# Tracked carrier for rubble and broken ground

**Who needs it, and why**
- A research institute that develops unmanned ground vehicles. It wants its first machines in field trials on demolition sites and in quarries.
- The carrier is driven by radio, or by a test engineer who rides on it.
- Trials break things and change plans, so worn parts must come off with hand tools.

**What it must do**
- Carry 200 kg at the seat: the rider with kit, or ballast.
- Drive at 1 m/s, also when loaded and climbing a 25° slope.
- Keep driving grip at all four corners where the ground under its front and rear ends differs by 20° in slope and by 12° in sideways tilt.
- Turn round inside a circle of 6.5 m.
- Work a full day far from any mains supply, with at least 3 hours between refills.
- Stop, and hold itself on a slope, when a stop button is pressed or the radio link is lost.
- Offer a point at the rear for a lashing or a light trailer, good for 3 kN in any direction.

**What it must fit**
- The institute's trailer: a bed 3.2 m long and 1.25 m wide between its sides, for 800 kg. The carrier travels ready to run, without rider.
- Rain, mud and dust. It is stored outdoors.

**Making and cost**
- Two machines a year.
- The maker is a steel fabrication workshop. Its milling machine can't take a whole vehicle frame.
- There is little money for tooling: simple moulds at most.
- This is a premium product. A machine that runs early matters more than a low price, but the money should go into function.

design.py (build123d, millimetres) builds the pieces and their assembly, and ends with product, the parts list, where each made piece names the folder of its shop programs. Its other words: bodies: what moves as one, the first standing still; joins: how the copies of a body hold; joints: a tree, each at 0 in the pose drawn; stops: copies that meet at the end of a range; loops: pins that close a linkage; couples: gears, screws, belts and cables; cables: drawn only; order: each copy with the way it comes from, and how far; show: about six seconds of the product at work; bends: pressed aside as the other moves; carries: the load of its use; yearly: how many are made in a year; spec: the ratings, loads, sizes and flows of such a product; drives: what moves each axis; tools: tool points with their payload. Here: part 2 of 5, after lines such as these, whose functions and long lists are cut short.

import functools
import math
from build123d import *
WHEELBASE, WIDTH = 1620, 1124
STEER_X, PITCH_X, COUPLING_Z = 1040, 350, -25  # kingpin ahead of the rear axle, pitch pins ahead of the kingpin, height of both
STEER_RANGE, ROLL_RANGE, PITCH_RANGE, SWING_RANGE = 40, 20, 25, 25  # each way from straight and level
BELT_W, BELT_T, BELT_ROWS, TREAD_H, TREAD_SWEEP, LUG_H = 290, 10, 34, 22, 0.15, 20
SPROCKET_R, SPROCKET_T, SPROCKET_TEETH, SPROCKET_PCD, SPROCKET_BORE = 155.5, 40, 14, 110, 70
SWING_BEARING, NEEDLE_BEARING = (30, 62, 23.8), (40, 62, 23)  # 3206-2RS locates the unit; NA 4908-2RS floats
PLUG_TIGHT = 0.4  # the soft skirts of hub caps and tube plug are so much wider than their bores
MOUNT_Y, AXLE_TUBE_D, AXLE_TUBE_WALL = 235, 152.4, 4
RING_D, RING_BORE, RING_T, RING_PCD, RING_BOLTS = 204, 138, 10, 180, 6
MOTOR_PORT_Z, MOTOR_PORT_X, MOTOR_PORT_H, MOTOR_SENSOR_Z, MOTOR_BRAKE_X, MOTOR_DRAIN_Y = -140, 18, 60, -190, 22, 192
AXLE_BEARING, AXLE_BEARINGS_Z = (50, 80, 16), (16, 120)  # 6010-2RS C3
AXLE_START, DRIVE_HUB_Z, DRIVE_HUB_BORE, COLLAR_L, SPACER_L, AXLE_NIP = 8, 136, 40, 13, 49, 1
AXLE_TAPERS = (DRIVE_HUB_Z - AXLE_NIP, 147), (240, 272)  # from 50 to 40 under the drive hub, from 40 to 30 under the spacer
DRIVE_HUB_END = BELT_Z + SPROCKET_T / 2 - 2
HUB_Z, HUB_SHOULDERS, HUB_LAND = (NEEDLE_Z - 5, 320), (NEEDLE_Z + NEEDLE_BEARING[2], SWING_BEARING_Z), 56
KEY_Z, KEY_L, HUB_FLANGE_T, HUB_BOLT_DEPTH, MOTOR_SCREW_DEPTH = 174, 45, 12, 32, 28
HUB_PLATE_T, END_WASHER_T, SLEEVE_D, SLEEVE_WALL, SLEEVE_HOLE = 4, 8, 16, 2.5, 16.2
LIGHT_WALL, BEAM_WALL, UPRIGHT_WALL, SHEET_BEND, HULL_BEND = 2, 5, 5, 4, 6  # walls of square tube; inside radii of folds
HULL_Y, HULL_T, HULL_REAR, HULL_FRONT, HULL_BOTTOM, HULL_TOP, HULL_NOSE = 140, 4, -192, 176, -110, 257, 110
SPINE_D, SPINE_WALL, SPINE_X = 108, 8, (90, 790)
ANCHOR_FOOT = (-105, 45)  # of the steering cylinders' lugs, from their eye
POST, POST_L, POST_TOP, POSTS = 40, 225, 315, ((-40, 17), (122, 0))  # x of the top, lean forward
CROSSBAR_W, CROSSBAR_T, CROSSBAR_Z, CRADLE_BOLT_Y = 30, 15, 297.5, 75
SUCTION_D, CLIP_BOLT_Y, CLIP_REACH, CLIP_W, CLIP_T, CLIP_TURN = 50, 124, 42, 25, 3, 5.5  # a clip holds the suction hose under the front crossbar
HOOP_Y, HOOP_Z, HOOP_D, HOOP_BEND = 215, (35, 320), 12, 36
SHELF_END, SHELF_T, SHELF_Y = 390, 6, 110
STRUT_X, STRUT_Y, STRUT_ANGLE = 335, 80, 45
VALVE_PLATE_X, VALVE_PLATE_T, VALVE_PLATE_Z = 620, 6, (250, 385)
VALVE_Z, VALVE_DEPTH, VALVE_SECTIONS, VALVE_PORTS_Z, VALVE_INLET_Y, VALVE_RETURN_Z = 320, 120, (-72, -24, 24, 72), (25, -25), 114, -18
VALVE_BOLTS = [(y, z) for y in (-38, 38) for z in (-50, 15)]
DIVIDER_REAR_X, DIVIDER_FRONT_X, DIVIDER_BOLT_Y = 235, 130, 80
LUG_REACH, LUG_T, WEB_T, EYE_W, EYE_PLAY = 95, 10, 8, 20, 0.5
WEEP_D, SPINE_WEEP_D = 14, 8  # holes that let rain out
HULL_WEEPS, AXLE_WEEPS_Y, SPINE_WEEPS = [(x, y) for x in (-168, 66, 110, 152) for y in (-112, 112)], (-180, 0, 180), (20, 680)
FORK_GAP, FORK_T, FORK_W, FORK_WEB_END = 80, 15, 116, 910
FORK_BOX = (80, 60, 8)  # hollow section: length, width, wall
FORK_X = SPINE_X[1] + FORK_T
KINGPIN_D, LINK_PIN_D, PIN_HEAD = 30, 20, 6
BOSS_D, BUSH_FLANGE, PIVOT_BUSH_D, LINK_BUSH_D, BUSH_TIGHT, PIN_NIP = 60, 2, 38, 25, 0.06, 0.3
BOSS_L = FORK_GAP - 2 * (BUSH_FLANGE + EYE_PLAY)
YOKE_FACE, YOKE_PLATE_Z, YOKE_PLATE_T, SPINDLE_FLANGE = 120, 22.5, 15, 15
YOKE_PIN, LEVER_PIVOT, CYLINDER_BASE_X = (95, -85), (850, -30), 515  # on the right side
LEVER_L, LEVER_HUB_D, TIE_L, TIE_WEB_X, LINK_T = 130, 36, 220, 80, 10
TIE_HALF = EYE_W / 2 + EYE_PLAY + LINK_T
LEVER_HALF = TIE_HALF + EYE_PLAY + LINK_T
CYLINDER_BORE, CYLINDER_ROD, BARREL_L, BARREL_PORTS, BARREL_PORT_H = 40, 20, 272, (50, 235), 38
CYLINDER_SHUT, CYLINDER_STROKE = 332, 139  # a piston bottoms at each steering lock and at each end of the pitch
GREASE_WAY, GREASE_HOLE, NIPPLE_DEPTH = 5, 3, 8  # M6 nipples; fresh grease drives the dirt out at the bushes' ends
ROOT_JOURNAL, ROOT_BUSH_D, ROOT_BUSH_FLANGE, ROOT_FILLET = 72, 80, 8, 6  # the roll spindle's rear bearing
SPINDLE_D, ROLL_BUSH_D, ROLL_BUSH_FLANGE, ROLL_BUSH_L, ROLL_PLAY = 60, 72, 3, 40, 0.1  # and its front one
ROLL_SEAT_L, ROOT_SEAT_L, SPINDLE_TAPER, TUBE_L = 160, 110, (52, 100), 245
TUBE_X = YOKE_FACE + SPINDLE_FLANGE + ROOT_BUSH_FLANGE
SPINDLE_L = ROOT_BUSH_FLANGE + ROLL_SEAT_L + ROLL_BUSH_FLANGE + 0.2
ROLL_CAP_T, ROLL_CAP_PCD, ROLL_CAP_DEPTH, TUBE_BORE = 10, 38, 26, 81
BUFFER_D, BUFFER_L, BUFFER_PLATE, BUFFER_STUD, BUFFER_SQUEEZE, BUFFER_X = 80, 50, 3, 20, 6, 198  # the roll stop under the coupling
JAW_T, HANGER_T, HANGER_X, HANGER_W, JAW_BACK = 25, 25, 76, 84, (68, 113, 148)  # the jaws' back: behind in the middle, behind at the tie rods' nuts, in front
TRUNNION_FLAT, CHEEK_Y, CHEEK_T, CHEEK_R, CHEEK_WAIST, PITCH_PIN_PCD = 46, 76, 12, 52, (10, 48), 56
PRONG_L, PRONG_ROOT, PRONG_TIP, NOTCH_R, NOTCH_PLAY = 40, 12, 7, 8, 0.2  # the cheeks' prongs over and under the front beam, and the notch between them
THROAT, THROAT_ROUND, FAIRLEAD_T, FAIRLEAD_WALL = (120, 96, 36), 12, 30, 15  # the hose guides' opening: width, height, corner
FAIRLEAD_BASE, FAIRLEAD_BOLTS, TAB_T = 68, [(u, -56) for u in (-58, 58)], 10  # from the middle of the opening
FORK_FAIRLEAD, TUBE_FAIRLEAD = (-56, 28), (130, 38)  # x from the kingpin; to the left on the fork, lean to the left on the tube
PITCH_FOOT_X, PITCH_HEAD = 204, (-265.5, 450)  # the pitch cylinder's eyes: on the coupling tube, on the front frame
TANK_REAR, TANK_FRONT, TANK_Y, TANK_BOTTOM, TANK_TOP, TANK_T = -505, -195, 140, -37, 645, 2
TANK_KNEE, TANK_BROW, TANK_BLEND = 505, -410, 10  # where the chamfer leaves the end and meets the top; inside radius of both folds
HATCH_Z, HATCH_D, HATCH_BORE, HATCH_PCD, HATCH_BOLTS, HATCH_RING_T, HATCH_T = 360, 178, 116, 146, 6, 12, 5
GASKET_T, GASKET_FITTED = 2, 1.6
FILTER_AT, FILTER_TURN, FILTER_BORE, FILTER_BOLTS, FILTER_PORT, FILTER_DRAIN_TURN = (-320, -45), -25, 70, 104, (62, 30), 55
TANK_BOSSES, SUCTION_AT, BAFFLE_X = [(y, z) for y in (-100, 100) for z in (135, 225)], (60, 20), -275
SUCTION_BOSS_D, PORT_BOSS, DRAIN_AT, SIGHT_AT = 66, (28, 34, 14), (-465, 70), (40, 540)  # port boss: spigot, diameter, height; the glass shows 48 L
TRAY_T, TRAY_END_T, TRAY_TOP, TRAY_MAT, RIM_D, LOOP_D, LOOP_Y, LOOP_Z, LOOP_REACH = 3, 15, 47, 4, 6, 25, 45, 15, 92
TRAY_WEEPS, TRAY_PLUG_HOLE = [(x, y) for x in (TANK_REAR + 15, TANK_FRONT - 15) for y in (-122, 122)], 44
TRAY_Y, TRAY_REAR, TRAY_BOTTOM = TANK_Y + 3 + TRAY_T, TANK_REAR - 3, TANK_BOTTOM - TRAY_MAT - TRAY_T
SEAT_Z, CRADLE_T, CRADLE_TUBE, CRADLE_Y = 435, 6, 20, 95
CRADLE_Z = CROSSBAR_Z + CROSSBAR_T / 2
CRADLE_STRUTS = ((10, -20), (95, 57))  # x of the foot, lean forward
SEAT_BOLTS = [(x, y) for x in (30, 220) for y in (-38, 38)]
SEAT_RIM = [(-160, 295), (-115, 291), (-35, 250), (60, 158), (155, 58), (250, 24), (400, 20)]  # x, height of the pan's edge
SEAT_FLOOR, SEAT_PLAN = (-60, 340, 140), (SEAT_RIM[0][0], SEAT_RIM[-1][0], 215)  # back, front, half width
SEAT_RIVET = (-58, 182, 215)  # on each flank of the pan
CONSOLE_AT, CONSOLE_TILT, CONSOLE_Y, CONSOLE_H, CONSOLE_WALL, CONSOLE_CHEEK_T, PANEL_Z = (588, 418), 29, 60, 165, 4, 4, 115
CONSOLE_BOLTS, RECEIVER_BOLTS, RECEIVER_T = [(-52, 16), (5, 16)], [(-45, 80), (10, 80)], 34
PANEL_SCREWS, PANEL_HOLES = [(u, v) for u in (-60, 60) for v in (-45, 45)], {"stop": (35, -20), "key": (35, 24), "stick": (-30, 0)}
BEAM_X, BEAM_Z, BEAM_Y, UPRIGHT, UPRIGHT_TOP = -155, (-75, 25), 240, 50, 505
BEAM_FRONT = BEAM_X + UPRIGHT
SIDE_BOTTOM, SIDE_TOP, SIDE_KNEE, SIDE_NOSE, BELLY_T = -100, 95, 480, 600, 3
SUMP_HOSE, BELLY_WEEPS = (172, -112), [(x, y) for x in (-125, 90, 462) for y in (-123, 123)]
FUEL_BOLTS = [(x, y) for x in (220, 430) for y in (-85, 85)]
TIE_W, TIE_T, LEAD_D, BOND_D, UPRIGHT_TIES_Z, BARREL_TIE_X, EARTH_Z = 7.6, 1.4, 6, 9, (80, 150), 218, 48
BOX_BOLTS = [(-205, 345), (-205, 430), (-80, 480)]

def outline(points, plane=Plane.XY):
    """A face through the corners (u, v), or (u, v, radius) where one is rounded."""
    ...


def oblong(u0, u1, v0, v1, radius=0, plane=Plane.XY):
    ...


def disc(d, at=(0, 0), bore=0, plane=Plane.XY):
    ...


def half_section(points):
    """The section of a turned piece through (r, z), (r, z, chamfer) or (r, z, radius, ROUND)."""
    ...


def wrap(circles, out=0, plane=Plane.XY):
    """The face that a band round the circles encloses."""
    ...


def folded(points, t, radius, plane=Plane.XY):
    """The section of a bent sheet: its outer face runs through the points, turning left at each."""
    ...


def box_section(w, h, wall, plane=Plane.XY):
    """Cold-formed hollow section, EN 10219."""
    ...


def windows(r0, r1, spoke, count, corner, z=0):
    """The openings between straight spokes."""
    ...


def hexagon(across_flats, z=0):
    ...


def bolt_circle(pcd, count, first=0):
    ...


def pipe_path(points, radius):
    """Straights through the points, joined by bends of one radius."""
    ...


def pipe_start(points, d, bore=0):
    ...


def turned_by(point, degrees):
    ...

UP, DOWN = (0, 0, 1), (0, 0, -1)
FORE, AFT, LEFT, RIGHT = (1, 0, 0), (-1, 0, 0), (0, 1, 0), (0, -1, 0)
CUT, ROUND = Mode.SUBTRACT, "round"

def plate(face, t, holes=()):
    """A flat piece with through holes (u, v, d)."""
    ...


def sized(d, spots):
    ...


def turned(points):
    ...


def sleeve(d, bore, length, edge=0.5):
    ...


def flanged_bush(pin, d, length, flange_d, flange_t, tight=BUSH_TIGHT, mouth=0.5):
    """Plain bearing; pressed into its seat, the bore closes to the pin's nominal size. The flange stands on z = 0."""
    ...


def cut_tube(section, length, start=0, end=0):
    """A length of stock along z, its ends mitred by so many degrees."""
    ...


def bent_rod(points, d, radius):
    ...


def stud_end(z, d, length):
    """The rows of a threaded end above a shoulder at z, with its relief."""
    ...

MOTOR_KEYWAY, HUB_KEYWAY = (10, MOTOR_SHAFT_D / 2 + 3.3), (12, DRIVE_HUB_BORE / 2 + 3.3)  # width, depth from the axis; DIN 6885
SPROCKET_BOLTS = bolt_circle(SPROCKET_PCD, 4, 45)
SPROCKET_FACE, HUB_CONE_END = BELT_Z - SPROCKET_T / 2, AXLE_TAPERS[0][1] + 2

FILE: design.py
def make_drive_hub():
    bore, pilot = DRIVE_HUB_BORE / 2, SPROCKET_BORE / 2 - 0.05
    with BuildPart() as hub:
        revolve(half_section([(bore, HUB_CONE_END), (AXLE_BEARING[0] / 2 + 0.5, DRIVE_HUB_Z), (29, DRIVE_HUB_Z, 0.5), (29, SPROCKET_FACE - HUB_FLANGE_T), (68, SPROCKET_FACE - HUB_FLANGE_T, 1), (68, SPROCKET_FACE, 0.5), (pilot, SPROCKET_FACE), (pilot, DRIVE_HUB_END, 1), (bore, DRIVE_HUB_END, 0.5)]), Axis.Z)
        extrude(oblong(0, HUB_KEYWAY[1], -HUB_KEYWAY[0] / 2, HUB_KEYWAY[0] / 2), DRIVE_HUB_END, mode=CUT)
        with Locations(*[(u, v, SPROCKET_FACE) for u, v in SPROCKET_BOLTS]):
            Hole(5)
    return hub.part


SPROCKET_WINDOWS = (74, 112, 44, 4, 10)


def sprocket_gap():
    root = SPROCKET_R - LUG_H - 4
    return outline([(root, -12, 6), (SPROCKET_R + 6, -23), (SPROCKET_R + 6, 23), (root, 12, 6)])


def make_sprocket():
    """Its teeth carry the belt on their tips and push the middle row of lugs; a gap lies on +x."""
    with BuildPart() as sprocket:
        extrude(disc(2 * SPROCKET_R, bore=SPROCKET_BORE), SPROCKET_T)
        extrude([Rot(Z=360 * k / SPROCKET_TEETH) * sprocket_gap() for k in range(SPROCKET_TEETH)], SPROCKET_T, dir=UP, mode=CUT)
        extrude(windows(*SPROCKET_WINDOWS), SPROCKET_T, dir=UP, mode=CUT)
        with Locations(*SPROCKET_BOLTS):
            Hole(SLEEVE_HOLE / 2)
    return sprocket.part


def make_sprocket_sleeve():
    """Takes the bolt's clamping force, under which polyethylene would creep."""
    return cut_tube(disc(SLEEVE_D, bore=SLEEVE_D - 2 * SLEEVE_WALL), SPROCKET_T)


def make_hub_plate():
    return plate(disc(140, bore=SPROCKET_BORE), HUB_PLATE_T, sized(11, SPROCKET_BOLTS))


RING_FACE = 46.5  # what bears on the needle bearing touches its inner ring only


def make_axle_collar():
    """Passes the hub bolt's clamp on to the drive hub."""
    bore = DRIVE_HUB_BORE / 2 + 0.1
    return turned([(bore, 0, 0.5), (28, 0), (28, 5, 0.5), (RING_FACE / 2, 5), (RING_FACE / 2, COLLAR_L, 0.3), (bore, COLLAR_L, 0.3)])


SPACER_STEP = AXLE_TAPERS[1][1] + 2 - HUB_SHOULDERS[0]


def make_axle_spacer():
    wide, narrow = DRIVE_HUB_BORE / 2 + 0.1, SWING_BEARING[0] / 2 + 0.1
    outside = [(RING_FACE / 2, 0), (RING_FACE / 2, SPACER_L - 5, 0.5), (19.5, SPACER_L - 5), (19.5, SPACER_L, 0.5)]
    return turned([(wide, 0, 0.3), *outside, (narrow, SPACER_L, 0.5), (narrow, SPACER_STEP, 1), (wide, SPACER_STEP)])


def make_end_washer():
    """Hard plate: the hub bolt's 40 kN, at 80 N m, bend it with 630 MPa, half of what it bears."""
    return plate(disc(37, bore=13), END_WASHER_T)


def make_axle_tube():
    """Houses both motors; hoses and wires come in through its window."""
    length = 2 * (MOUNT_Y - RING_T)
    with BuildPart() as tube:
        extrude(disc(AXLE_TUBE_D, bore=AXLE_TUBE_D - 2 * AXLE_TUBE_WALL), length / 2, both=True)
        extrude(oblong(*AXLE_WINDOW, plane=Plane.XZ), -AXLE_TUBE_D, mode=CUT)
        extrude(disc(DRAIN_HOLE, (0, MOTOR_DRAIN_Y), plane=Plane.YZ), -AXLE_TUBE_D, mode=CUT)
        extrude([disc(WEEP_D, (0, y), plane=Plane.XZ) for y in AXLE_WEEPS_Y], AXLE_TUBE_D, mode=CUT)
    return tube.part


AXLE_WINDOW, DRAIN_HOLE, DRAIN_D = (-40, 40, -120, 120, 20), 25, 19


def make_grommet():
    """z = 0 on the crown of the axle tube."""
    r, inner = DRAIN_HOLE / 2, -AXLE_TUBE_WALL - 1.4
    return turned([(DRAIN_D / 2, inner - 3), (r - 0.5, inner - 3), (r + 1, inner), (r, inner), (r, 0), (r + 3, 0), (r + 3, 2.5, 1), (DRAIN_D / 2, 2.5)])


def make_axle_ring():
    return plate(disc(RING_D, bore=RING_BORE), RING_T, sized(10, bolt_circle(RING_PCD, RING_BOLTS)))


# ---- Rear frame
HULL_IN = HULL_Y - HULL_T
SHELF_Z = COUPLING_Z + SPINE_D / 2


def make_hull_side():
    corners = [(HULL_REAR, HULL_BOTTOM, 10), (HULL_FRONT, HULL_BOTTOM, 10), (HULL_FRONT, HULL_TOP - 60, 10), (HULL_FRONT - 30, HULL_TOP, 10), (HULL_REAR, HULL_TOP, 4)]
    return plate(outline(corners), HULL_T, [(0, 0, AXLE_TUBE_D + 0.4)])


def make_hull_floor():
    """Rear wall, floor and front wall in one."""
    with BuildPart() as floor:
        extrude(folded([(HULL_REAR, HULL_TOP), (HULL_REAR, HULL_BOTTOM), (HULL_FRONT, HULL_BOTTOM), (HULL_FRONT, HULL_NOSE)], HULL_T, HULL_BEND, Plane.XZ), HULL_IN, both=True)
        extrude(disc(SPINE_D + 0.4, (0, COUPLING_Z), plane=Plane.YZ), HULL_FRONT, mode=CUT)
        for y, z, d in sized(9, TANK_BOSSES) + [(*SUCTION_AT, SUCTION_BOSS_D + 12)]:
            extrude(disc(d, (y, z), plane=Plane.YZ), HULL_REAR, mode=CUT)
        extrude([disc(WEEP_D, at) for at in HULL_WEEPS], HULL_BOTTOM, mode=CUT)
    return floor.part


def make_bulkhead():
    return plate(oblong(-HULL_IN, HULL_IN, HULL_BOTTOM + HULL_T, 50), SHELF_T, [(0, COUPLING_Z, 50)])


def make_spine():
    with BuildPart() as spine:
        extrude(disc(SPINE_D, bore=SPINE_D - 2 * SPINE_WALL), SPINE_X[1] - SPINE_X[0])
        extrude([disc(SPINE_WEEP_D, (0, z), plane=Plane.XZ) for z in SPINE_WEEPS], SPINE_D, mode=CUT)
    return spine.part


def make_post():
    return cut_tube(box_section(POST, POST, LIGHT_WALL), POST_L)


def make_post_cap():
    return plate(oblong(-POST / 2, POST / 2, -POST / 2, POST / 2, 4), 2)


def make_crossbar():
    return plate(oblong(-CROSSBAR_W / 2, CROSSBAR_W / 2, -HULL_Y, HULL_Y), CROSSBAR_T, [(0, y, 8) for y in (-CRADLE_BOLT_Y, CRADLE_BOLT_Y, CLIP_BOLT_Y)])


def make_hose_clip():
    """DIN 3016, rubber-lined; the hose lies along z, and the tab on the face y = r."""
    r = SUCTION_D / 2 + CLIP_T
    with BuildPart() as clip:
        extrude([disc(2 * r), oblong(0, CLIP_REACH + 11, r - CLIP_T, r)], CLIP_W / 2, both=True)
        extrude(disc(SUCTION_D), CLIP_W, both=True, mode=CUT)
        extrude(disc(8.4, (CLIP_REACH, 0), plane=Plane.XZ), -r, mode=CUT)
    return clip.part


def make_spine_shelf():
    return plate(outline([(HULL_FRONT, -SHELF_Y), (SHELF_END, -SHELF_Y, 10), (SHELF_END, SHELF_Y, 10), (HULL_FRONT, SHELF_Y)]), SHELF_T, [(DIVIDER_REAR_X, y, 9) for y in (-DIVIDER_BOLT_Y, DIVIDER_BOLT_Y)])


def make_shelf_web():
    """Ties the foot of a valve strut to the hull."""
    z = SHELF_Z + SHELF_T
    return plate(outline([(HULL_FRONT, z), (STRUT_X + 20, z), (STRUT_X + 65, z + 45, 4), (STRUT_X + 42, z + 62, 10), (HULL_FRONT, z + 62)]), HULL_T)


STRUT_L = (VALVE_PLATE_X - STRUT_X) / math.cos(math.radians(STRUT_ANGLE))


def make_valve_strut():
    return cut_tube(box_section(POST, POST, LIGHT_WALL), STRUT_L, 90 - STRUT_ANGLE, -STRUT_ANGLE)


def make_valve_plate():
    return plate(oblong(-SHELF_Y, SHELF_Y, *VALVE_PLATE_Z, 8), VALVE_PLATE_T, [(y, VALVE_Z + z, 9) for y, z in VALVE_BOLTS] + [(0, VALVE_Z + VALVE_RETURN_Z, 34)])


HOOP_FOOT = turned_by((SPINE_D / 2, 0), 45)
HOOP_PATH = [(y, z, 0) for y, z in ((HOOP_FOOT[0], COUPLING_Z + HOOP_FOOT[1]), (HOOP_Z[0] - COUPLING_Z, HOOP_Z[0]), (HOOP_Y, HOOP_Z[0]), (HOOP_Y, HOOP_Z[1]), (SHELF_Y, HOOP_Z[1]))]


def make_hose_hoop():
    """The slack of the three long hoses hangs in it, off the track and the steering cylinder."""
    return bent_rod(HOOP_PATH, HOOP_D, HOOP_BEND)


def console_spot(u, w):
    x, z = turned_by((u, w), CONSOLE_TILT)
    return CONSOLE_AT[0] + x, CONSOLE_AT[1] + z


def make_console_cheek():
    corners = [(VALVE_PLATE_X, VALVE_PLATE_Z[1] - 28), (VALVE_PLATE_X, VALVE_PLATE_Z[1] + 20, 5), (*console_spot(15, 32), 6), (*console_spot(-62, 32), 6), (*console_spot(-62, -12), 6)]
    return plate(outline(corners), CONSOLE_CHEEK_T, [(*console_spot(*at), 5.5) for at in CONSOLE_BOLTS])


LUG_FOOT = round(math.sqrt((SPINE_D / 2) ** 2 - (EYE_W / 2 + EYE_PLAY) ** 2), 1)


def make_cylinder_lug():
    """Stands on a 108 mm tube; its eye is the origin."""
    foot = LUG_FOOT - LUG_REACH
    return plate(outline([(-27, foot), (27, foot), (20, 21, 20), (-20, 21, 20)]), LUG_T, [(0, 0, LINK_PIN_D)])


def make_anchor_lug():
    """A steering cylinder's lug; its long foot spreads the eye's 22 kN along the spine."""
    foot, (back, front) = LUG_FOOT - LUG_REACH, ANCHOR_FOOT
    corners = [(back, foot), (front, foot), (front, foot + 5), (26, foot + 14, 20), (20, 21, 20), (-12, 21, 20), (-45, foot + 18, 60), (back, foot + 5)]
    return plate(outline(corners), LUG_T, [(0, 0, LINK_PIN_D)])


def make_fork_root():
    half = FORK_GAP / 2 + FORK_T + 8
    return plate(oblong(-FORK_W / 2, FORK_W / 2, -half, half, 8), FORK_T, [(0, 0, 14)])


def make_fork_plate():
    half = FORK_W / 2
    corners = [(FORK_X, -half), (920, -half, 80), (STEER_X + 40, -36, 36), (STEER_X + 40, 36, 36), (920, half, 80), (FORK_X, half)]
    return plate(outline(corners), FORK_T, [(STEER_X, 0, KINGPIN_D)] + [(LEVER_PIVOT[0], way * LEVER_PIVOT[1], LINK_PIN_D) for way in (1, -1)])


def make_fork_web():
    return plate(outline([(FORK_X, -FORK_GAP / 2), (FORK_WEB_END, -FORK_GAP / 2), (FORK_WEB_END, FORK_GAP / 2), (FORK_X, FORK_GAP / 2)]), WEB_T)


def make_fork_box():
    """Stands between the fork's plates, and takes the twist that comes from the roll stop."""
    return cut_tube(box_section(*FORK_BOX), FORK_GAP)


# ---- Coupling
PIN_THREADS = {LINK_PIN_D: (16, 24), KINGPIN_D: (24, 34)}  # thread, its length beyond the washer's seat
PIN_FLATS = {LINK_PIN_D: 24, KINGPIN_D: 36}  # for a spanner
FORK_TOP = FORK_GAP / 2 + FORK_T
FORK_PIN_FEED, EYE_PIN_FEED = [FORK_TOP - 8], [TIE_HALF]  # where grease leaves a pin: between two bushes, or in the middle of one
KNEE_PIN_FEED = [LEVER_HALF + way * (TIE_HALF - LINK_T / 2) for way in (-1, 0, 1)]
EYE_PIN_TIP = 2 * TIE_HALF + 2 + PIN_THREADS[LINK_PIN_D][1]


def grease_way(top, end):
    """The section of a passage along z, tapped M6 at its top."""
    tapped_to = top + math.copysign(NIPPLE_DEPTH, end - top)
    return half_section([(0, top), (3, top), (3, tapped_to), (GREASE_WAY / 2, tapped_to), (GREASE_WAY / 2, end), (0, end)])


def grease_end(feeds, mouth):
    far = max(feeds, key=lambda z: abs(z - mouth))
    return far + math.copysign(GREASE_HOLE, far - mouth)


def headed_pin(d, grip, feeds, mouth=-PIN_HEAD):
    """The head bears on z = 0; the shoulder ends just short of the far face, so that the nut holds the pin still."""
    r, head, (size, length) = d / 2 - 0.02, d / 2 + 5, PIN_THREADS[d]
    seat = [(size / 2, grip - PIN_NIP), (size / 2, grip + 2)]
    with BuildPart() as pin:
        revolve(half_section([(0, -PIN_HEAD), (head, -PIN_HEAD, 1), (head, 0), (r, 0), (r, grip - PIN_NIP, 0.5), *seat, *stud_end(grip + 2, size, length)]), Axis.Z)
        extrude([oblong(way * PIN_FLATS[d] / 2, way * d, -d, d) for way in (1, -1)], PIN_HEAD, dir=DOWN, mode=CUT)
        revolve(grease_way(mouth, grease_end(feeds, mouth)), Axis.Z, mode=CUT)
        extrude([disc(GREASE_HOLE, (0, z), plane=Plane.YZ) for z in feeds], d, mode=CUT)
    return pin.part


def make_kingpin():
    return headed_pin(KINGPIN_D, 2 * FORK_TOP, FORK_PIN_FEED)


def make_lever_pin():
    return headed_pin(LINK_PIN_D, 2 * FORK_TOP, FORK_PIN_FEED)


def make_knee_pin():
    return headed_pin(LINK_PIN_D, 2 * LEVER_HALF, KNEE_PIN_FEED)


def make_eye_pin():
    """Greased from its threaded end, since the control box hides the head of the highest one."""
    return headed_pin(LINK_PIN_D, 2 * TIE_HALF, EYE_PIN_FEED, EYE_PIN_TIP)


def make_pivot_bush():
    return flanged_bush(KINGPIN_D, PIVOT_BUSH_D, 24, 50, BUSH_FLANGE)


def make_lever_bush():
    return flanged_bush(LINK_PIN_D, LINK_BUSH_D, 20, 34, BUSH_FLANGE)


LUG_GROOVE_D, LUG_GROOVE = LINK_PIN_D + 1.4, (EYE_W / 2 - 1, EYE_W / 2 + 1)


def make_lug_bush():
    """Its groove takes the grease round the pin."""
    with BuildPart() as bush:
        add(sleeve(LINK_BUSH_D + BUSH_TIGHT, LINK_PIN_D + BUSH_TIGHT, EYE_W))
        extrude(disc(LUG_GROOVE_D, plane=Plane.XY.offset(LUG_GROOVE[0])), LUG_GROOVE[1] - LUG_GROOVE[0], mode=CUT)
    return bush.part


def make_tie_bush():
    return sleeve(LINK_BUSH_D + BUSH_TIGHT, LINK_PIN_D + BUSH_TIGHT, LINK_T)


def make_roll_bush():
    return flanged_bush(SPINDLE_D, ROLL_BUSH_D, ROLL_BUSH_L, 79, ROLL_BUSH_FLANGE, tight=0.09)


def make_root_bush():
    """Its thick flange makes room for the spindle's fillet."""
    return flanged_bush(ROOT_JOURNAL, ROOT_BUSH_D, ROLL_BUSH_L, 102, ROOT_BUSH_FLANGE, tight=0.09, mouth=ROOT_FILLET)


def make_yoke_boss():
    return sleeve(BOSS_D - 0.1, PIVOT_BUSH_D, BOSS_L)


def make_yoke_plate():
    half = [(YOKE_FACE, 44), (YOKE_FACE - 25, 56, 30), (20, 56, 100), (-44, 40, 40)]
    return plate(outline(half + [(p[0], -p[1], *p[2:]) for p in half[::-1]]), YOKE_PLATE_T, [(0, 0, BOSS_D + 0.1)])


def make_yoke_lug():
    x, y = YOKE_PIN[0], -YOKE_PIN[1]
    half = [(YOKE_FACE, y + 24, 24), (x - 24, y + 24, 24), (x - 24, 44, 20), (-44, 44, 44)]
    return plate(outline(half + [(p[0], -p[1], *p[2:]) for p in half[::-1]]), EYE_W, [(0, 0, BOSS_D + 0.1), (x, y, LINK_BUSH_D), (x, -y, LINK_BUSH_D)])


ROLL_CAP_BOLTS = bolt_circle(ROLL_CAP_PCD, 4, 45)


def make_roll_spindle():
    """z = 0 on the flange's front face. The steering's 2,660 N m bend the root with 73 MPa, or 130 in its fillet."""
    root, tip, flange = (ROOT_JOURNAL - ROLL_PLAY) / 2, (SPINDLE_D - ROLL_PLAY) / 2, SPINE_D / 2 + 2
    shank = [(root, 0, ROOT_FILLET, ROUND), *zip((root, tip), SPINDLE_TAPER), (tip, SPINDLE_L, 1.5), (0, SPINDLE_L)]
    with BuildPart() as spindle:
        revolve(half_section([(0, -SPINDLE_FLANGE), (flange, -SPINDLE_FLANGE, 1), (flange, 0, 1), *shank]), Axis.Z)
        for at in ROLL_CAP_BOLTS:
            extrude(disc(10, at, plane=Plane.XY.offset(SPINDLE_L)), -ROLL_CAP_DEPTH, mode=CUT)
    return spindle.part


def make_roll_cap():
    return plate(disc(79), ROLL_CAP_T, sized(11, ROLL_CAP_BOLTS))


TRUNNION_Z, TUBE_NIPPLE_Z = PITCH_X - TUBE_X, ROOT_SEAT_L - 15


def make_coupling_tube():
    """z along the roll axis, from the rear face. Both seats are bored in line after welding."""
    r, root, seat, room = SPINE_D / 2, ROOT_BUSH_D / 2, ROLL_BUSH_D / 2, TUBE_BORE / 2
    seats = [(seat, ROLL_SEAT_L, 1), (seat, ROOT_SEAT_L), (root, ROOT_SEAT_L), (root, 0, 1)]
    with BuildPart() as tube:
        revolve(half_section([(r, 0), (r, TUBE_L, 1), (room, TUBE_L, 0.5), (room, ROLL_SEAT_L), *seats]), Axis.Z)
        for way in (1, -1):
            extrude(oblong(way * TRUNNION_FLAT, way * 60, -40, 40, plane=Plane.XY.offset(TUBE_L)), 2 * (TRUNNION_Z - TUBE_L), mode=CUT)
        extrude(disc(GREASE_WAY, (0, TUBE_NIPPLE_Z), plane=Plane.YZ), r, mode=CUT)  # feeds the room between the bushes
        extrude(disc(6, (0, TUBE_NIPPLE_Z), plane=Plane.YZ.offset(r)), -NIPPLE_DEPTH, mode=CUT)
    return tube.part


# The roll stop. A wedge under the tube swings between two buffers on the yoke, and meets one 3 degrees before the end of the roll.
# A front track that hangs free presses it by 6 mm with 14 kN; a free fall onto it, 500 J, by 20 mm with 55 kN.
JAW_Y, JAW_TOP = SPINE_D / 2 - BUFFER_SQUEEZE + BUFFER_L, -YOKE_PLATE_Z - YOKE_PLATE_T - HANGER_T
WEDGE_TIP = SPINE_D / 2 / math.sin(math.radians(ROLL_RANGE))


def wedge_outline():
    """Its flanks are tangents of the tube, and stand upright at the ends of the roll."""
    shoulder = turned_by((SPINE_D / 2, -20), -ROLL_RANGE)
    return outline([(0, -WEDGE_TIP, 4), shoulder, (0, 0), (-shoulder[0], shoulder[1])]) - disc(SPINE_D)


def make_roll_wedge():
    return plate(wedge_outline(), BUFFER_D)


def jaws_outline():
    (middle, corner, face), end = JAW_BACK, BUFFER_X + BUFFER_D / 2
    half = [(middle, 50, 10), (corner, 64, 18), (corner, JAW_Y + JAW_T, 25), (end, JAW_Y + JAW_T, 12), (end, JAW_Y), (face, JAW_Y, 10)]
    return outline(half + [(p[0], -p[1], *p[2:]) for p in half[::-1]])


def make_buffer_jaws():
    with BuildPart() as jaws:
        extrude(jaws_outline(), BUFFER_D, dir=UP)
        extrude(disc(12, (BUFFER_X, BUFFER_D / 2), plane=Plane.XZ), JAW_Y + JAW_T, both=True, mode=CUT)  # M12, for the buffers' studs
    return jaws.part


def make_jaw_hanger():
    """Welded right through to the yoke and to the jaws."""
    return plate(oblong(HANGER_X, YOKE_FACE, -HANGER_W / 2, HANGER_W / 2, 4), HANGER_T)


def make_roll_buffer():
    r = BUFFER_D / 2
    return turned([(0, BUFFER_PLATE), (r, BUFFER_PLATE), (r - 2, BUFFER_L, 6, ROUND), (0, BUFFER_L)])


def make_buffer_stud():
    return turned([(0, -BUFFER_STUD), (6, -BUFFER_STUD, 0.6), (6, 0), (BUFFER_D / 2, 0), (BUFFER_D / 2, BUFFER_PLATE), (0, BUFFER_PLATE)])


def make_tube_plug():
    """Keeps mud from the roll bushes."""
    r = (TUBE_BORE + PLUG_TIGHT) / 2
    return turned([(r - 1.5, -12), (r, -12, 1), (r, 0), (r + 3, 0), (r + 3, 1.5), (0, 1.5), (0, 0), (r - 1.5, 0)])


TRUNNION_L = CHEEK_Y - BUSH_FLANGE - EYE_PLAY - TRUNNION_FLAT


def make_trunnion():
    return sleeve(BOSS_D - 6, PIVOT_BUSH_D, TRUNNION_L)


PITCH_PIN_SCREWS = bolt_circle(PITCH_PIN_PCD, 3, 90)


def make_pitch_pin():
    r = KINGPIN_D / 2 - 0.02
    with BuildPart() as pin:
        revolve(half_section([(0, -CHEEK_T - 26), (r, -CHEEK_T - 26, 1), (r, 0), (38, 0), (38, PIN_HEAD, 1), (0, PIN_HEAD)]), Axis.Z)
        with Locations(*PITCH_PIN_SCREWS):
            Hole(4.5)
        revolve(grease_way(PIN_HEAD, -CHEEK_T - 26), Axis.Z, mode=CUT)  # feeds the room behind the bush
    return pin.part


FAIRLEAD_HALF = THROAT[0] / 2 + FAIRLEAD_WALL
FORK_FAIRLEAD_Z, TUBE_FAIRLEAD_R = FORK_TOP + 2 + FAIRLEAD_BASE, SPINE_D / 2 + 5 + FAIRLEAD_BASE


def throat(wider=0):
    w, h, corner = THROAT
    return oblong(-w / 2 - wider, w / 2 + wider, -h / 2 - wider, h / 2 + wider, corner + wider)


def make_hose_guide():
    """One leads hoses and harness over the kingpin, the other past the pitch cylinder. They slide on its rounded throat."""
    top, corner = THROAT[1] / 2 + FAIRLEAD_WALL, THROAT[2] + FAIRLEAD_WALL
    half = [(FAIRLEAD_HALF, -FAIRLEAD_BASE, 12), (FAIRLEAD_HALF, top, corner)]
    with BuildPart() as guide:
        extrude(outline(half + [(-u, v, r) for u, v, r in half[::-1]]), FAIRLEAD_T, dir=UP)
        extrude(throat(), FAIRLEAD_T, dir=UP, mode=CUT)
        fillet([edge for face in guide.faces().filter_by(Plane.XY) for edge in face.inner_wires()[0].edges()], THROAT_ROUND)
        with Locations(*[(u, v, FAIRLEAD_T) for u, v in FAIRLEAD_BOLTS]):
            Hole(4.5)
    return guide.part


def guide_tab(foot):
    """Two tapped ears, which stay behind the guide's rounding; the foot runs from left to right."""
    (u, v), under = FAIRLEAD_BOLTS[1], -THROAT[1] / 2 - THROAT_ROUND - 1
    ear = [(u + 11, v - 12, 8), (u + 11, v + 11, 8), (u - 5, v + 11, 8), (u - 22, under, 20)]
    return outline(foot + ear + [(-u, v, r) for u, v, r in ear[::-1]])


def make_fork_tab():
    half, level = 48, FORK_TOP - FORK_FAIRLEAD_Z
    return plate(guide_tab([(u - FORK_FAIRLEAD[1], level) for u in (-half, half)]), TAB_T, sized(8, FAIRLEAD_BOLTS))


def make_tube_tab():
    u, v = turned_by((0, SPINE_D / 2), -50)
    face = guide_tab([(-u, v - TUBE_FAIRLEAD_R), (u, v - TUBE_FAIRLEAD_R)]) - disc(SPINE_D, (0, -TUBE_FAIRLEAD_R))
    return plate(face, TAB_T, sized(8, FAIRLEAD_BOLTS))


def make_lever_hub():
    return sleeve(LEVER_HUB_D - 0.1, LINK_BUSH_D, BOSS_L)


def make_lever_plate():
    return plate(wrap([(0, 0, 25), (LEVER_L, 0, 21)]), LINK_T, [(0, 0, LEVER_HUB_D + 0.1), (LEVER_L, 0, LINK_PIN_D)])


def make_tie_plate():
    end, waist = 20, 13
    half = [(-end, end, end), (end, end, 14), (2 * end, waist, 30), (TIE_L - 2 * end, waist, 30), (TIE_L - end, end, 14), (TIE_L + end, end, end)]
    return plate(outline(half + [(u, -v, r) for u, v, r in half[::-1]]), LINK_T, [(0, 0, LINK_BUSH_D), (TIE_L, 0, LINK_PIN_D)])


def make_tie_web():
    return plate(oblong(-30, 30, -EYE_W / 2 - EYE_PLAY, EYE_W / 2 + EYE_PLAY), LINK_T)


def make_cylinder_barrel():
    """Along x from its eye; the pin lies along z, and the ports look that way."""
    with BuildPart() as barrel:
        revolve(outline([(30, 0), (30, 21), (34, 25), (BARREL_L - 22, 25), (BARREL_L - 22, 28), (BARREL_L, 28), (BARREL_L, 0)]), Axis.X)
        extrude(outline([(32, -18), (32, 18), (-21, 21, 19), (-21, -21, 19)]), EYE_W / 2, both=True)
        for x in BARREL_PORTS:
            extrude(disc(18, (x, 0)), BARREL_PORT_H)
        extrude(disc(CYLINDER_BORE, plane=Plane.YZ.offset(38)), CYLINDER_STROKE + 29, mode=CUT)
        extrude(disc(CYLINDER_ROD + 0.1, plane=Plane.YZ.offset(38)), BARREL_L, mode=CUT)
        extrude(disc(LINK_PIN_D), EYE_W, both=True, mode=CUT)
    return barrel.part


def make_cylinder_rod():
    """Piston, rod and eye, along -x from the eye."""
    back, piston = 38 - CYLINDER_SHUT, CYLINDER_BORE / 2 - 0.05
    with BuildPart() as rod:
        revolve(outline([(back, 0), (back, piston), (back + 29, piston), (back + 29, CYLINDER_ROD / 2 - 0.02), (-15, CYLINDER_ROD / 2 - 0.02), (-15, 0)]), Axis.X)
        extrude(wrap([(0, 0, 20), (-22, 0, 13)]), EYE_W / 2, both=True)
        extrude(disc(LINK_PIN_D), EYE_W, both=True, mode=CUT)
    return rod.part


# ---- Oil tank
TANK_IN = TANK_Y - TANK_T
TANK_CORNERS = [(TANK_FRONT, TANK_TOP), (TANK_BROW, TANK_TOP), (TANK_REAR, TANK_KNEE), (TANK_REAR, TANK_BOTTOM), (TANK_FRONT, TANK_BOTTOM)]
HATCH_HOLES = bolt_circle(HATCH_PCD, HATCH_BOLTS)
FILTER_EARS = [(0, -FILTER_BOLTS / 2), (0, FILTER_BOLTS / 2)]


def make_tank_side():
    blend, fold = TANK_BLEND + TANK_T, SHEET_BEND + TANK_T
    return plate(outline([(*p, r) for p, r in zip(TANK_CORNERS, (0, blend, blend, 0, fold))]), TANK_T)


def make_tank_back():
    """Top, chamfer and end wall."""
    with BuildPart() as back:
        extrude(folded(TANK_CORNERS[:4], TANK_T, TANK_BLEND, Plane.XZ), TANK_IN, both=True)
        extrude(disc(HATCH_BORE, (0, HATCH_Z), plane=Plane.YZ), TANK_REAR, mode=CUT)
        extrude(disc(FILTER_BORE, FILTER_AT), TANK_TOP, mode=CUT)
    return back.part

def make_tank_front():
    """Floor and front wall."""
    with BuildPart() as front:
        extrude(folded([(TANK_REAR + TANK_T, TANK_BOTTOM), TANK_CORNERS[4], (TANK_FRONT, TANK_TOP - TANK_T)], TANK_T, SHEET_BEND, Plane.XZ), TANK_IN, both=True)
        for y, z, d in sized(18.2, TANK_BOSSES) + [(*SUCTION_AT, SUCTION_BOSS_D + 0.2), (*SIGHT_AT, PORT_BOSS[0] + 0.2)]:
            extrude(disc(d, (y, z), plane=Plane.YZ), TANK_FRONT - TANK_T, mode=CUT)
        extrude(disc(PORT_BOSS[0] + 0.2, DRAIN_AT), TANK_BOTTOM, mode=CUT)
    return front.part


def make_tank_baffle():
    """Parts the return from the suction side; oil passes under its corners."""
    return plate(outline([(40 - TANK_IN, 0), (TANK_IN - 40, 0), (TANK_IN, 40), (TANK_IN, 330), (-TANK_IN, 330), (-TANK_IN, 40)]), TANK_T)


BOSS_COLLAR, BOSS_FLOOR = HULL_REAR - TANK_FRONT, 15


def make_tank_boss():
    """Blind, so that the screw stays out of the oil."""
    return turned([(0, -22), (9, -22, 1), (9, 0), (13, 0), (13, BOSS_COLLAR), (4, BOSS_COLLAR), (4, -BOSS_FLOOR), (0, -BOSS_FLOOR)])


G_HALF, G_SUCTION = (20.96, 1.814), (47.8, 2.309)  # ISO 228 pipe threads G1/2 and G1 1/2: diameter, pitch
FITTINGS = {G_HALF: (12, 12, 27, 10, 22), G_SUCTION: (38, 16, 55, 14, 50)}  # bore, thread's length, across flats, hexagon's height, bend's radius


def make_suction_boss():
    bore, r = G_SUCTION[0] / 2, SUCTION_BOSS_D / 2
    return turned([(bore, -18), (r, -18, 1), (r, 0), (r + 4, 0), (r + 4, BOSS_COLLAR), (bore, BOSS_COLLAR)])


def make_port_boss():
    """Ends flush inside the tank, so that the sludge runs out too."""
    bore, (spigot, d, height) = G_HALF[0] / 2, PORT_BOSS
    return turned([(bore, -TANK_T), (spigot / 2, -TANK_T, 0.5), (spigot / 2, 0), (d / 2, 0), (d / 2, height), (bore, height)])


def make_drain_plug():
    """DIN 908."""
    with BuildPart() as plug:
        revolve(half_section([(0, -14), (G_HALF[0] / 2, -14, 1), (G_HALF[0] / 2, 0), (13, 0), (13, 4, 0.5), (0, 4)]), Axis.Z)
        extrude(hexagon(10, 4), -7.5, mode=CUT)
    return plug.part


def make_sight_glass():
    with BuildPart() as glass:
        extrude(disc(G_HALF[0]), -10)
        extrude(hexagon(27), 8)
        extrude(disc(17, plane=Plane.XY.offset(8)), -2, mode=CUT)
    return glass.part


def make_hatch_ring():
    return plate(disc(HATCH_D, bore=HATCH_BORE), HATCH_RING_T, sized(8, HATCH_HOLES))


def make_hatch_gasket():
    return plate(disc(HATCH_D, bore=HATCH_BORE), GASKET_T, sized(9, HATCH_HOLES))


def make_hatch():
    return plate(disc(HATCH_D), HATCH_T, sized(9, HATCH_HOLES))


def filter_foot():
    return wrap([(2, 0, 46), (*FILTER_EARS[1], 13), (-2, 0, 46), (*FILTER_EARS[0], 13)])


def make_filter_ring():
    return plate(filter_foot(), HATCH_RING_T, [(0, 0, FILTER_BORE)] + sized(8, FILTER_EARS))


def make_filter_gasket():
    return plate(filter_foot(), GASKET_T, [(0, 0, FILTER_BORE)] + sized(9, FILTER_EARS))


def make_return_filter():
    """Tank-top filter; its bowl hangs in the oil, its port looks along x, and a second one takes the pump's leakage past the element."""
    reach, height = FILTER_PORT
    with BuildPart() as unit:
        revolve(half_section([(0, -170), (33, -170, 4), (33, 0), (41, 0), (41, 50), (45, 50), (45, 62, 4), (22, 66), (0, 66)]), Axis.Z)
        extrude(filter_foot(), 8, dir=UP)
        extrude(disc(34, (0, height), plane=Plane.YZ), reach)
        extrude(Rot(Z=FILTER_DRAIN_TURN) * disc(24, (0, height + 4), plane=Plane.YZ), reach - 10)
        extrude(Pos(-25, 10) * hexagon(17, 60), 32)
        extrude(disc(G_HALF[0], (0, height), plane=Plane.YZ.offset(reach)), -16, mode=CUT)
        extrude(disc(16, (0, height), plane=Plane.YZ), reach, mode=CUT)
        extrude(disc(26, plane=Plane.XY.offset(height + 12)), -height - 182, mode=CUT)
        for at in FILTER_EARS:
            extrude(disc(9, at), 8, mode=CUT)
    return unit.part


def make_breather():
    return turned([(0, 0), (12, 0), (12, 6), (21, 6), (21, 30, 4), (0, 30)])


def make_port_adaptor(size):
    """Straight, so that it screws in beside its neighbours; its stud points to -z."""
    bore, length, flats, height, _ = FITTINGS[size]
    with BuildPart() as adaptor:
        extrude(disc(size[0], plane=Plane.XY.offset(-length)), 2 * length + height)
        extrude(hexagon(flats), height)
        Hole(bore / 2)
    return adaptor.part


def make_hose_elbow(size, reach, drop):
    """Swaged hose end, with z from the port's face and the ferrule toward +x. Its swivel nut turns alone; both are drawn as one."""
    bore, length, flats, height, bend = FITTINGS[size]
    nose = height + length
    path = [(0, 0, nose), (0, 0, reach), (drop, 0, reach)]
    with BuildPart() as elbow:
        extrude(hexagon(flats, height + 2), length + 6)
        extrude(disc(size[0]), nose, mode=CUT)
        sweep(pipe_start(path, bore + 4), pipe_path(path, bend))
        extrude(disc(bore + 15, (0, reach), plane=Plane.YZ.offset(drop)), -38)
        sweep(pipe_start(path, bore), pipe_path(path, bend), mode=CUT)
    return elbow.part


def make_tank_tray():
    with BuildPart() as tray:
        section = folded([(-TRAY_Y, TRAY_TOP), (-TRAY_Y, TRAY_BOTTOM), (TRAY_Y, TRAY_BOTTOM), (TRAY_Y, TRAY_TOP)], TRAY_T, SHEET_BEND, Plane.YZ.offset(TRAY_REAR))
        extrude(section, HULL_REAR - TRAY_REAR, dir=FORE)
        extrude([disc(TRAY_PLUG_HOLE, DRAIN_AT), *(disc(WEEP_D, at) for at in TRAY_WEEPS)], TRAY_BOTTOM, mode=CUT)
    return tray.part


def make_tray_end():
    return plate(outline([(-TRAY_Y, TRAY_TOP), (-TRAY_Y, TRAY_BOTTOM, 7), (TRAY_Y, TRAY_BOTTOM, 7), (TRAY_Y, TRAY_TOP)]), TRAY_END_T)


def make_tray_cleat():
    """Carries the tray's side into the hull's."""
    return plate(outline([(HULL_REAR, TANK_BOTTOM + 3), (HULL_REAR + 40, TANK_BOTTOM + 13, 8), (HULL_REAR + 40, TRAY_TOP - 10, 8), (HULL_REAR, TRAY_TOP)]), TRAY_Y - HULL_Y)


def make_tray_mat():
    """Its corners leave the tray's drain holes open."""
    x0, x1, y, corner = TANK_REAR + 5, TANK_FRONT - 5, TANK_Y - 6, 40
    half = [(x1, y - corner), (x1 - corner, y), (x0 + corner, y), (x0, y - corner)]
    return plate(outline(half + [(u, -v) for u, v in half[::-1]]), TRAY_MAT, [(*DRAIN_AT, TRAY_PLUG_HOLE)])


RIM_Y, RIM_X = TRAY_Y - 0.5, TRAY_REAR - TRAY_T + 0.5
RIM_PATH, RIM_BEND = [(HULL_REAR, -RIM_Y, 0), (RIM_X, -RIM_Y, 0), (RIM_X, RIM_Y, 0), (HULL_REAR, RIM_Y, 0)], 9
LOOP_PATH, LOOP_BEND = [(0, -LOOP_Y, 0), (-LOOP_REACH, -LOOP_Y, 0), (-LOOP_REACH, LOOP_Y, 0), (0, LOOP_Y, 0)], 40


def make_tray_rim():
    return bent_rod(RIM_PATH, RIM_D, RIM_BEND)


def make_tow_loop():
    """The machine is lifted and recovered by slings round its axle tubes."""
    return bent_rod(LOOP_PATH, LOOP_D, LOOP_BEND)


def make_rating_plate():
    return plate(oblong(-18, 18, -85, 85, 4), 3)


# ---- Saddle
CRADLE_BOLTS = [(x - (POST_TOP - CROSSBAR_Z) * math.tan(math.radians(lean)), y) for x, lean in POSTS for y in (-CRADLE_BOLT_Y, CRADLE_BOLT_Y)]
CRADLE_RISE = SEAT_Z - CRADLE_Z - 2 * CRADLE_T


def open_plate(x0, x1, window, holes):
    with BuildPart() as frame:
        extrude(oblong(x0, x1, -CRADLE_Y - 18, CRADLE_Y + 18, 12), CRADLE_T)
        extrude(oblong(x0 + 35, x1 - 35, -window, window, 15), CRADLE_T, mode=CUT)
        for x, y, d in holes:
            extrude(disc(d, (x, y)), CRADLE_T, mode=CUT)
    return frame.part


def make_cradle_base():
    return open_plate(-65, 140, 56, sized(9, CRADLE_BOLTS))


def make_cradle_top():
    """The large holes let a socket through to the base's bolts."""
    return open_plate(-70, 315, 20, sized(9, SEAT_BOLTS) + sized(24, CRADLE_BOLTS))


def cradle_strut(lean):
    return cut_tube(box_section(CRADLE_TUBE, CRADLE_TUBE, LIGHT_WALL), CRADLE_RISE / math.cos(math.radians(lean)), lean, lean)


def make_rear_cradle_strut():
    return cradle_strut(CRADLE_STRUTS[0][1])


def make_front_cradle_strut():
    return cradle_strut(CRADLE_STRUTS[1][1])


def seat_ring(spread, rise, out=0, lift=0):
    """A level of the saddle, from the pan's floor (0, 0) to its edge (1, 1); out and lift move it by millimetres."""
    points = []
    for k in range(32):
        c, s = math.cos(math.tau * k / 32), math.sin(math.tau * k / 32)
        u, v = math.copysign(abs(c) ** 0.7, c), math.copysign(abs(s) ** 0.7, s)
        back, front, half = (a + (b - a) * spread for a, b in zip(SEAT_FLOOR, SEAT_PLAN))
        edge_x = (SEAT_PLAN[0] + SEAT_PLAN[1]) / 2 + u * (SEAT_PLAN[1] - SEAT_PLAN[0]) / 2
        (x0, h0), (x1, h1) = next(pair for pair in zip(SEAT_RIM, SEAT_RIM[1:]) if pair[1][0] >= edge_x - 1e-6)
        points.append(((back + front) / 2 + u * ((front - back) / 2 + out), v * (half + out), rise * (h0 + (h1 - h0) * (edge_x - x0) / (x1 - x0)) + lift))
    return Wire([Edge.make_spline([Vector(p) for p in points], periodic=True, parameters=list(range(33)))])


SEAT_LEVELS = [(0, 0), (0.3, 0.1), (0.55, 0.32), (0.78, 0.64), (1, 1)]


def skinned(*runs):
    """A solid closed by lofts through the runs of rings, and by the flat first and last ring."""
    return Solid(Shell([Face(runs[0][0]), Face(runs[-1][-1]), *(face for run in runs for face in Shell.make_loft(run).faces())])).fix()


def make_saddle_pan():
    outer, inner = [seat_ring(*level) for level in SEAT_LEVELS], [seat_ring(*level, -3, 3) for level in SEAT_LEVELS[::-1]]
    with BuildPart() as pan:
        add(skinned(outer, [outer[-1], inner[0]], inner))
        for at in SEAT_BOLTS:  # weld nuts M8
            extrude(disc(18, at, plane=Plane.XY.offset(1)), 15)
            extrude(disc(8, at), 16, mode=CUT)
        with Locations(*[(SEAT_RIVET[0], way * SEAT_RIVET[1], SEAT_RIVET[2]) for way in (1, -1)]):
            Sphere(5)
    return pan.part


def make_saddle_cushion():
    under = [seat_ring(*level, -5, 3 + 3 * min(k, 1)) for k, level in enumerate(SEAT_LEVELS)]
    roll = [under[-1], *(seat_ring(1, 1, out, lift) for out, lift in ((8, 12), (12, 28), (2, 44), (-18, 48), (-36, 38)))]
    hollow = [seat_ring(0.8, 0.68, -38, 38), seat_ring(0.55, 0.34, -38, 40), seat_ring(0.28, 0.1, -40, 42), seat_ring(0, 0, -45, 42)]
    with BuildPart() as cushion:
        add(skinned(under, roll, roll[-1:] + hollow))
        for at in SEAT_BOLTS:
            extrude(disc(20, at), 20, mode=CUT)
    return cushion.part


# ---- Valves and console
def make_valve_block():
    """Sectional valve, x from its mounting face: inlet, four sections with lever housings, end plate."""
    with BuildPart() as valve:
        extrude(oblong(2, VALVE_DEPTH - 2, -62, 62, 4, Plane.XZ), 100, both=True)
        for y in VALVE_SECTIONS:
            extrude(oblong(0, VALVE_DEPTH, -65, 65, 4, Plane.XZ.offset(-y)), 23, both=True)
            extrude(outline([(12, 64), (78, 64), (78, 88, 6), (58, 108, 10), (12, 108, 10)], Plane.XZ.offset(-y)), 20, both=True)
        extrude(oblong(0, VALVE_DEPTH, -70, 70, 6, Plane.XZ.offset(-97)), -35)
        extrude(oblong(0, VALVE_DEPTH - 6, -70, 70, 6, Plane.XZ.offset(97)), 22)
        extrude(outline([(14, 30), (96, 30), (88, 82, 10), (22, 82, 10)], Plane.XZ.offset(97)), 26)
        for x, z, flats in ((18, -52, 13), (96, -52, 13), (102, 12, 13), (30, 4, 24)):  # tie rods' nuts and a plug
            extrude(Plane.XZ.offset(119) * Pos(x, z) * hexagon(flats), 10)
        for y in (*VALVE_SECTIONS, VALVE_INLET_Y):
            for z in VALVE_PORTS_Z:
                extrude(disc(G_HALF[0], (y, z), plane=Plane.YZ.offset(VALVE_DEPTH)), -16, mode=CUT)
        for at in VALVE_BOLTS:
            extrude(disc(8, at, plane=Plane.YZ), 18, mode=CUT)
    return valve.part


def make_valve_actuator():
    with BuildPart() as actuator:
        extrude(oblong(-50, 50, -22, 22, 5), -18)
        extrude(oblong(-46, 42, -21, 21, 8), -100)
        extrude(oblong(-16, 16, -14, 14, 4, Plane.YZ.offset(-46)).moved(Pos(0, 0, -70)), -24)
    return actuator.part


def make_valve_lever():
    return turned([(0, 0), (5, 0), (5, 95), (9, 100), (12, 150, 5), (0, 150)])


DIVIDER_PORTS, DIVIDER_ROW, DIVIDER_H, DIVIDER_BRAKE_Y, DIVIDER_COIL = (-60, 0, 60), 16, 82, 30, (-30, 30, 116)  # the coil: y, diameter, top


def make_flow_divider():
    """Gear divider for one axle's two motors, with a manifold for their other ports, the brakes' port and the bypass valve's coil."""
    with BuildPart() as divider:
        extrude(oblong(-32, 32, -95, 95, 4), 14)
        for y in DIVIDER_PORTS:
            extrude(oblong(-32, 32, 0, 72, 3, Plane.XZ.offset(-y)), 28.5, both=True)
            extrude([disc(24, (x, y)) for x in (-DIVIDER_ROW, DIVIDER_ROW)], DIVIDER_H)
        extrude(disc(18, (0, DIVIDER_BRAKE_Y)), DIVIDER_H)
        extrude(disc(DIVIDER_COIL[1], (0, DIVIDER_COIL[0])), DIVIDER_COIL[2])
        for y in (-DIVIDER_BOLT_Y, DIVIDER_BOLT_Y):
            extrude(disc(8, (0, y)), 18, mode=CUT)
    return divider.part


def console_level(z, back, front, half, corner, inset=0):
    return oblong(back + inset, front - inset, inset - half, half - inset, corner - inset, Plane.XY.offset(z))


CONSOLE_TUB, CONSOLE_HOOD = (-78, 78, CONSOLE_Y, 16), (-95, 92, 70, 52)
CONSOLE_GLANDS_Y, CONSOLE_GLAND_Z, RECEIVER_LEAD, PANEL_UNDER = (-15, 17), 45, (10, 50), PANEL_Z + 2 - 45


def make_console():
    """A tub with a sun hood; z points at the rider."""
    with BuildPart() as console:
        extrude(console_level(PANEL_Z + 3.5, *CONSOLE_TUB, -1.5), 2.5)  # the seam between tub and hood
        for inset, mode in ((0, Mode.ADD), (CONSOLE_WALL, CUT)):
            extrude(console_level(inset, *CONSOLE_TUB, inset), PANEL_Z + 6 - inset, mode=mode)
            loft([console_level(PANEL_Z + 6, *CONSOLE_TUB, inset), console_level(CONSOLE_H, *CONSOLE_HOOD, inset)], mode=mode)
        for u, v in PANEL_SCREWS:
            extrude(oblong(u - 6, u + 6, v * 0.85, math.copysign(CONSOLE_Y - 1, v), 0, Plane.XY.offset(PANEL_Z)), -14)
            extrude(disc(2.3, (u, v), plane=Plane.XY.offset(PANEL_Z)), -14, mode=CUT)
        for at in CONSOLE_BOLTS:
            extrude(disc(5.5, at, plane=Plane.XZ), CONSOLE_Y, both=True, mode=CUT)
        for u, w, d in sized(4.5, RECEIVER_BOLTS) + [(*RECEIVER_LEAD, 10)]:
            extrude(disc(d, (u, w), plane=Plane.XZ), CONSOLE_Y, mode=CUT)
        extrude([disc(16.4, (y, CONSOLE_GLAND_Z), plane=Plane.YZ) for y in CONSOLE_GLANDS_Y], CONSOLE_TUB[0], mode=CUT)
        extrude(disc(6, (CONSOLE_TUB[0] + CONSOLE_WALL + 4, 20)), CONSOLE_WALL, mode=CUT)  # lets rain out
    return console.part


def make_console_panel():
    return plate(console_level(0, *CONSOLE_TUB, CONSOLE_WALL + 0.5), 2, sized(3.4, PANEL_SCREWS) + sized(22.3, PANEL_HOLES.values()))


def make_tapping_screw():
    return turned([(0, -9.5), (0.3, -9.5), (1.45, -7.2), (1.45, 0), (2.75, 0), (2.75, 2.4, 1), (0, 2.4)])


def make_panel_unit(head):
    """A control for a 22 mm panel hole, IEC 60947-5-1; head: its rows above the panel."""
    return turned([(0, -45), (9, -45), (9, -16), (11, -16), (11, 0), *head])


STOP_HEAD = [(15, 0), (15, 10), (10, 10), (10, 18), (20, 18), (20, 28, 5), (0, 28)]
KEY_HEAD = [(15, 0), (15, 10, 2), (5, 10), (5, 26, 1), (0, 26)]
STICK_HEAD = [(20, 0), (20, 4), (7, 20), (5, 26), (10, 30), (10, 42, 4), (0, 42)]


def make_panel_nut():
    return plate(disc(28, bore=22), 6)


def make_receiver():
    with BuildPart() as receiver:
        extrude(oblong(-70, 35, 38, 118, 8), RECEIVER_T)
        fillet(receiver.edges().group_by(Axis.Z)[-1], 4)
        for at in RECEIVER_BOLTS:
            extrude(disc(4.5, at), RECEIVER_T, mode=CUT)
    return receiver.part


def make_gland():
    """Cable gland M16 x 1.5."""
    with BuildPart() as gland:
        revolve(half_section([(0, -8), (8, -8), (8, 0), (7.6, 0), (7.6, 5.5), (10.6, 5.5), (10.6, 25, 3), (0, 25)]), Axis.Z)
        extrude(hexagon(19), 3.5)
        Hole(5)
    return gland.part


def make_gland_nut():
    return plate(hexagon(19), 3, [(0, 0, 16)])


# ---- Front frame
PITCH_AT = (STEER_X + PITCH_X - WHEELBASE, COUPLING_Z)
UPRIGHT_Y = BEAM_Y - UPRIGHT / 2
YOKE_BAR_Z = UPRIGHT_TOP - UPRIGHT / 2


def make_beam():
    return cut_tube(box_section(UPRIGHT, BEAM_Z[1] - BEAM_Z[0], BEAM_WALL), 2 * BEAM_Y)


def make_beam_cap():
    half = (BEAM_Z[1] - BEAM_Z[0]) / 2
    return plate(oblong(-UPRIGHT / 2, UPRIGHT / 2, -half, half, 2 * BEAM_WALL), 2, [(0, 12 - half, 5)])


def drilled_tube(length, holes):
    """Each hole (wall, y, z, d) is tapped: -1 the rear wall, for the control box; 1 the front wall, for the earth lead."""
    with BuildPart() as tube:
        extrude(box_section(UPRIGHT, UPRIGHT, UPRIGHT_WALL), length, dir=UP)
        for wall, y, z, d in holes:
            extrude(disc(d, (y, z), plane=Plane.YZ), wall * UPRIGHT, mode=CUT)
    return tube.part


UPRIGHT_HOLES = [(-1, y + UPRIGHT_Y, z - BEAM_Z[1], 5) for y, z in BOX_BOLTS[:2]] + [(1, 0, EARTH_Z - BEAM_Z[1], 8)]
TOP_BAR_HOLES = [(-1, 0, BOX_BOLTS[2][0] + BEAM_Y - UPRIGHT, 5)]


def make_upright():
    return drilled_tube(UPRIGHT_TOP - BEAM_Z[1], UPRIGHT_HOLES)


def make_top_bar():
    return drilled_tube(2 * (BEAM_Y - UPRIGHT), TOP_BAR_HOLES)


def make_upright_cap():
    return plate(oblong(-UPRIGHT / 2, UPRIGHT / 2, -UPRIGHT / 2, UPRIGHT / 2, 2 * UPRIGHT_WALL), 2)


def make_pitch_cheek():
    """Forks over the beam, and is welded to it on three sides. The pitch axis is the origin."""
    root, half = BEAM_X - PITCH_AT[0], (BEAM_Z[1] - BEAM_Z[0]) / 2
    notch, tip = half + NOTCH_PLAY, root + PRONG_L
    upper = [(root, notch, NOTCH_R), (tip, notch), (tip, half + PRONG_TIP, 3), (root, half + PRONG_ROOT, 40), (*CHEEK_WAIST, 40), (-CHEEK_R, CHEEK_R, CHEEK_R - 6)]
    corners = upper + [(x, -z, *radius) for x, z, *radius in reversed(upper)]
    return plate(outline(corners), CHEEK_T, [(0, 0, KINGPIN_D)] + sized(8, PITCH_PIN_SCREWS))


def make_pitch_arm():
    """Welded right through to the back and the underside of the top bar."""
    (x, z), under, flat = PITCH_HEAD, UPRIGHT_TOP - UPRIGHT, 2 * UPRIGHT_WALL - 2
    corners = [(BEAM_X, UPRIGHT_TOP - flat), (x - 22, z + 24, 20), (x - 22, z - 24, 20), (BEAM_X, under - 36, 40), (BEAM_FRONT - flat, under - 14, 6), (BEAM_FRONT - flat, under), (BEAM_X, under)]
    return plate(outline(corners), LUG_T, [(x, z, LINK_PIN_D)])


SIDE_EDGE = [(BEAM_X, SIDE_BOTTOM), (SIDE_KNEE, SIDE_BOTTOM), (SIDE_NOSE, SIDE_TOP - 60), (SIDE_NOSE, SIDE_TOP)]


def make_front_side():
    """Forks over the beam, and is welded to it on three sides."""
    low, high = BEAM_Z[0] - NOTCH_PLAY, BEAM_Z[1] + NOTCH_PLAY
    notch = [(BEAM_X, high), (BEAM_FRONT, high), (BEAM_FRONT, low), (BEAM_X, low)]
    return plate(outline([SIDE_EDGE[0], (*SIDE_EDGE[1], 7), (*SIDE_EDGE[2], 7), SIDE_EDGE[3], (BEAM_X, SIDE_TOP), *notch]), HULL_T, [(0, 0, AXLE_TUBE_D + 0.4)])


def make_belly():
    """Skid plate under fuel tank and motors."""
    with BuildPart() as belly:
        extrude(folded(SIDE_EDGE, BELLY_T, SHEET_BEND, Plane.XZ), HULL_IN, both=True)
        for at in FUEL_BOLTS + [(DIVIDER_FRONT_X, y) for y in (-DIVIDER_BOLT_Y, DIVIDER_BOLT_Y)]:
            extrude(disc(9, at), SIDE_BOTTOM, mode=CUT)
        extrude([disc(WEEP_D + 4, SUMP_HOSE), *(disc(WEEP_D, at) for at in BELLY_WEEPS)], SIDE_BOTTOM, mode=CUT)
    return belly.part
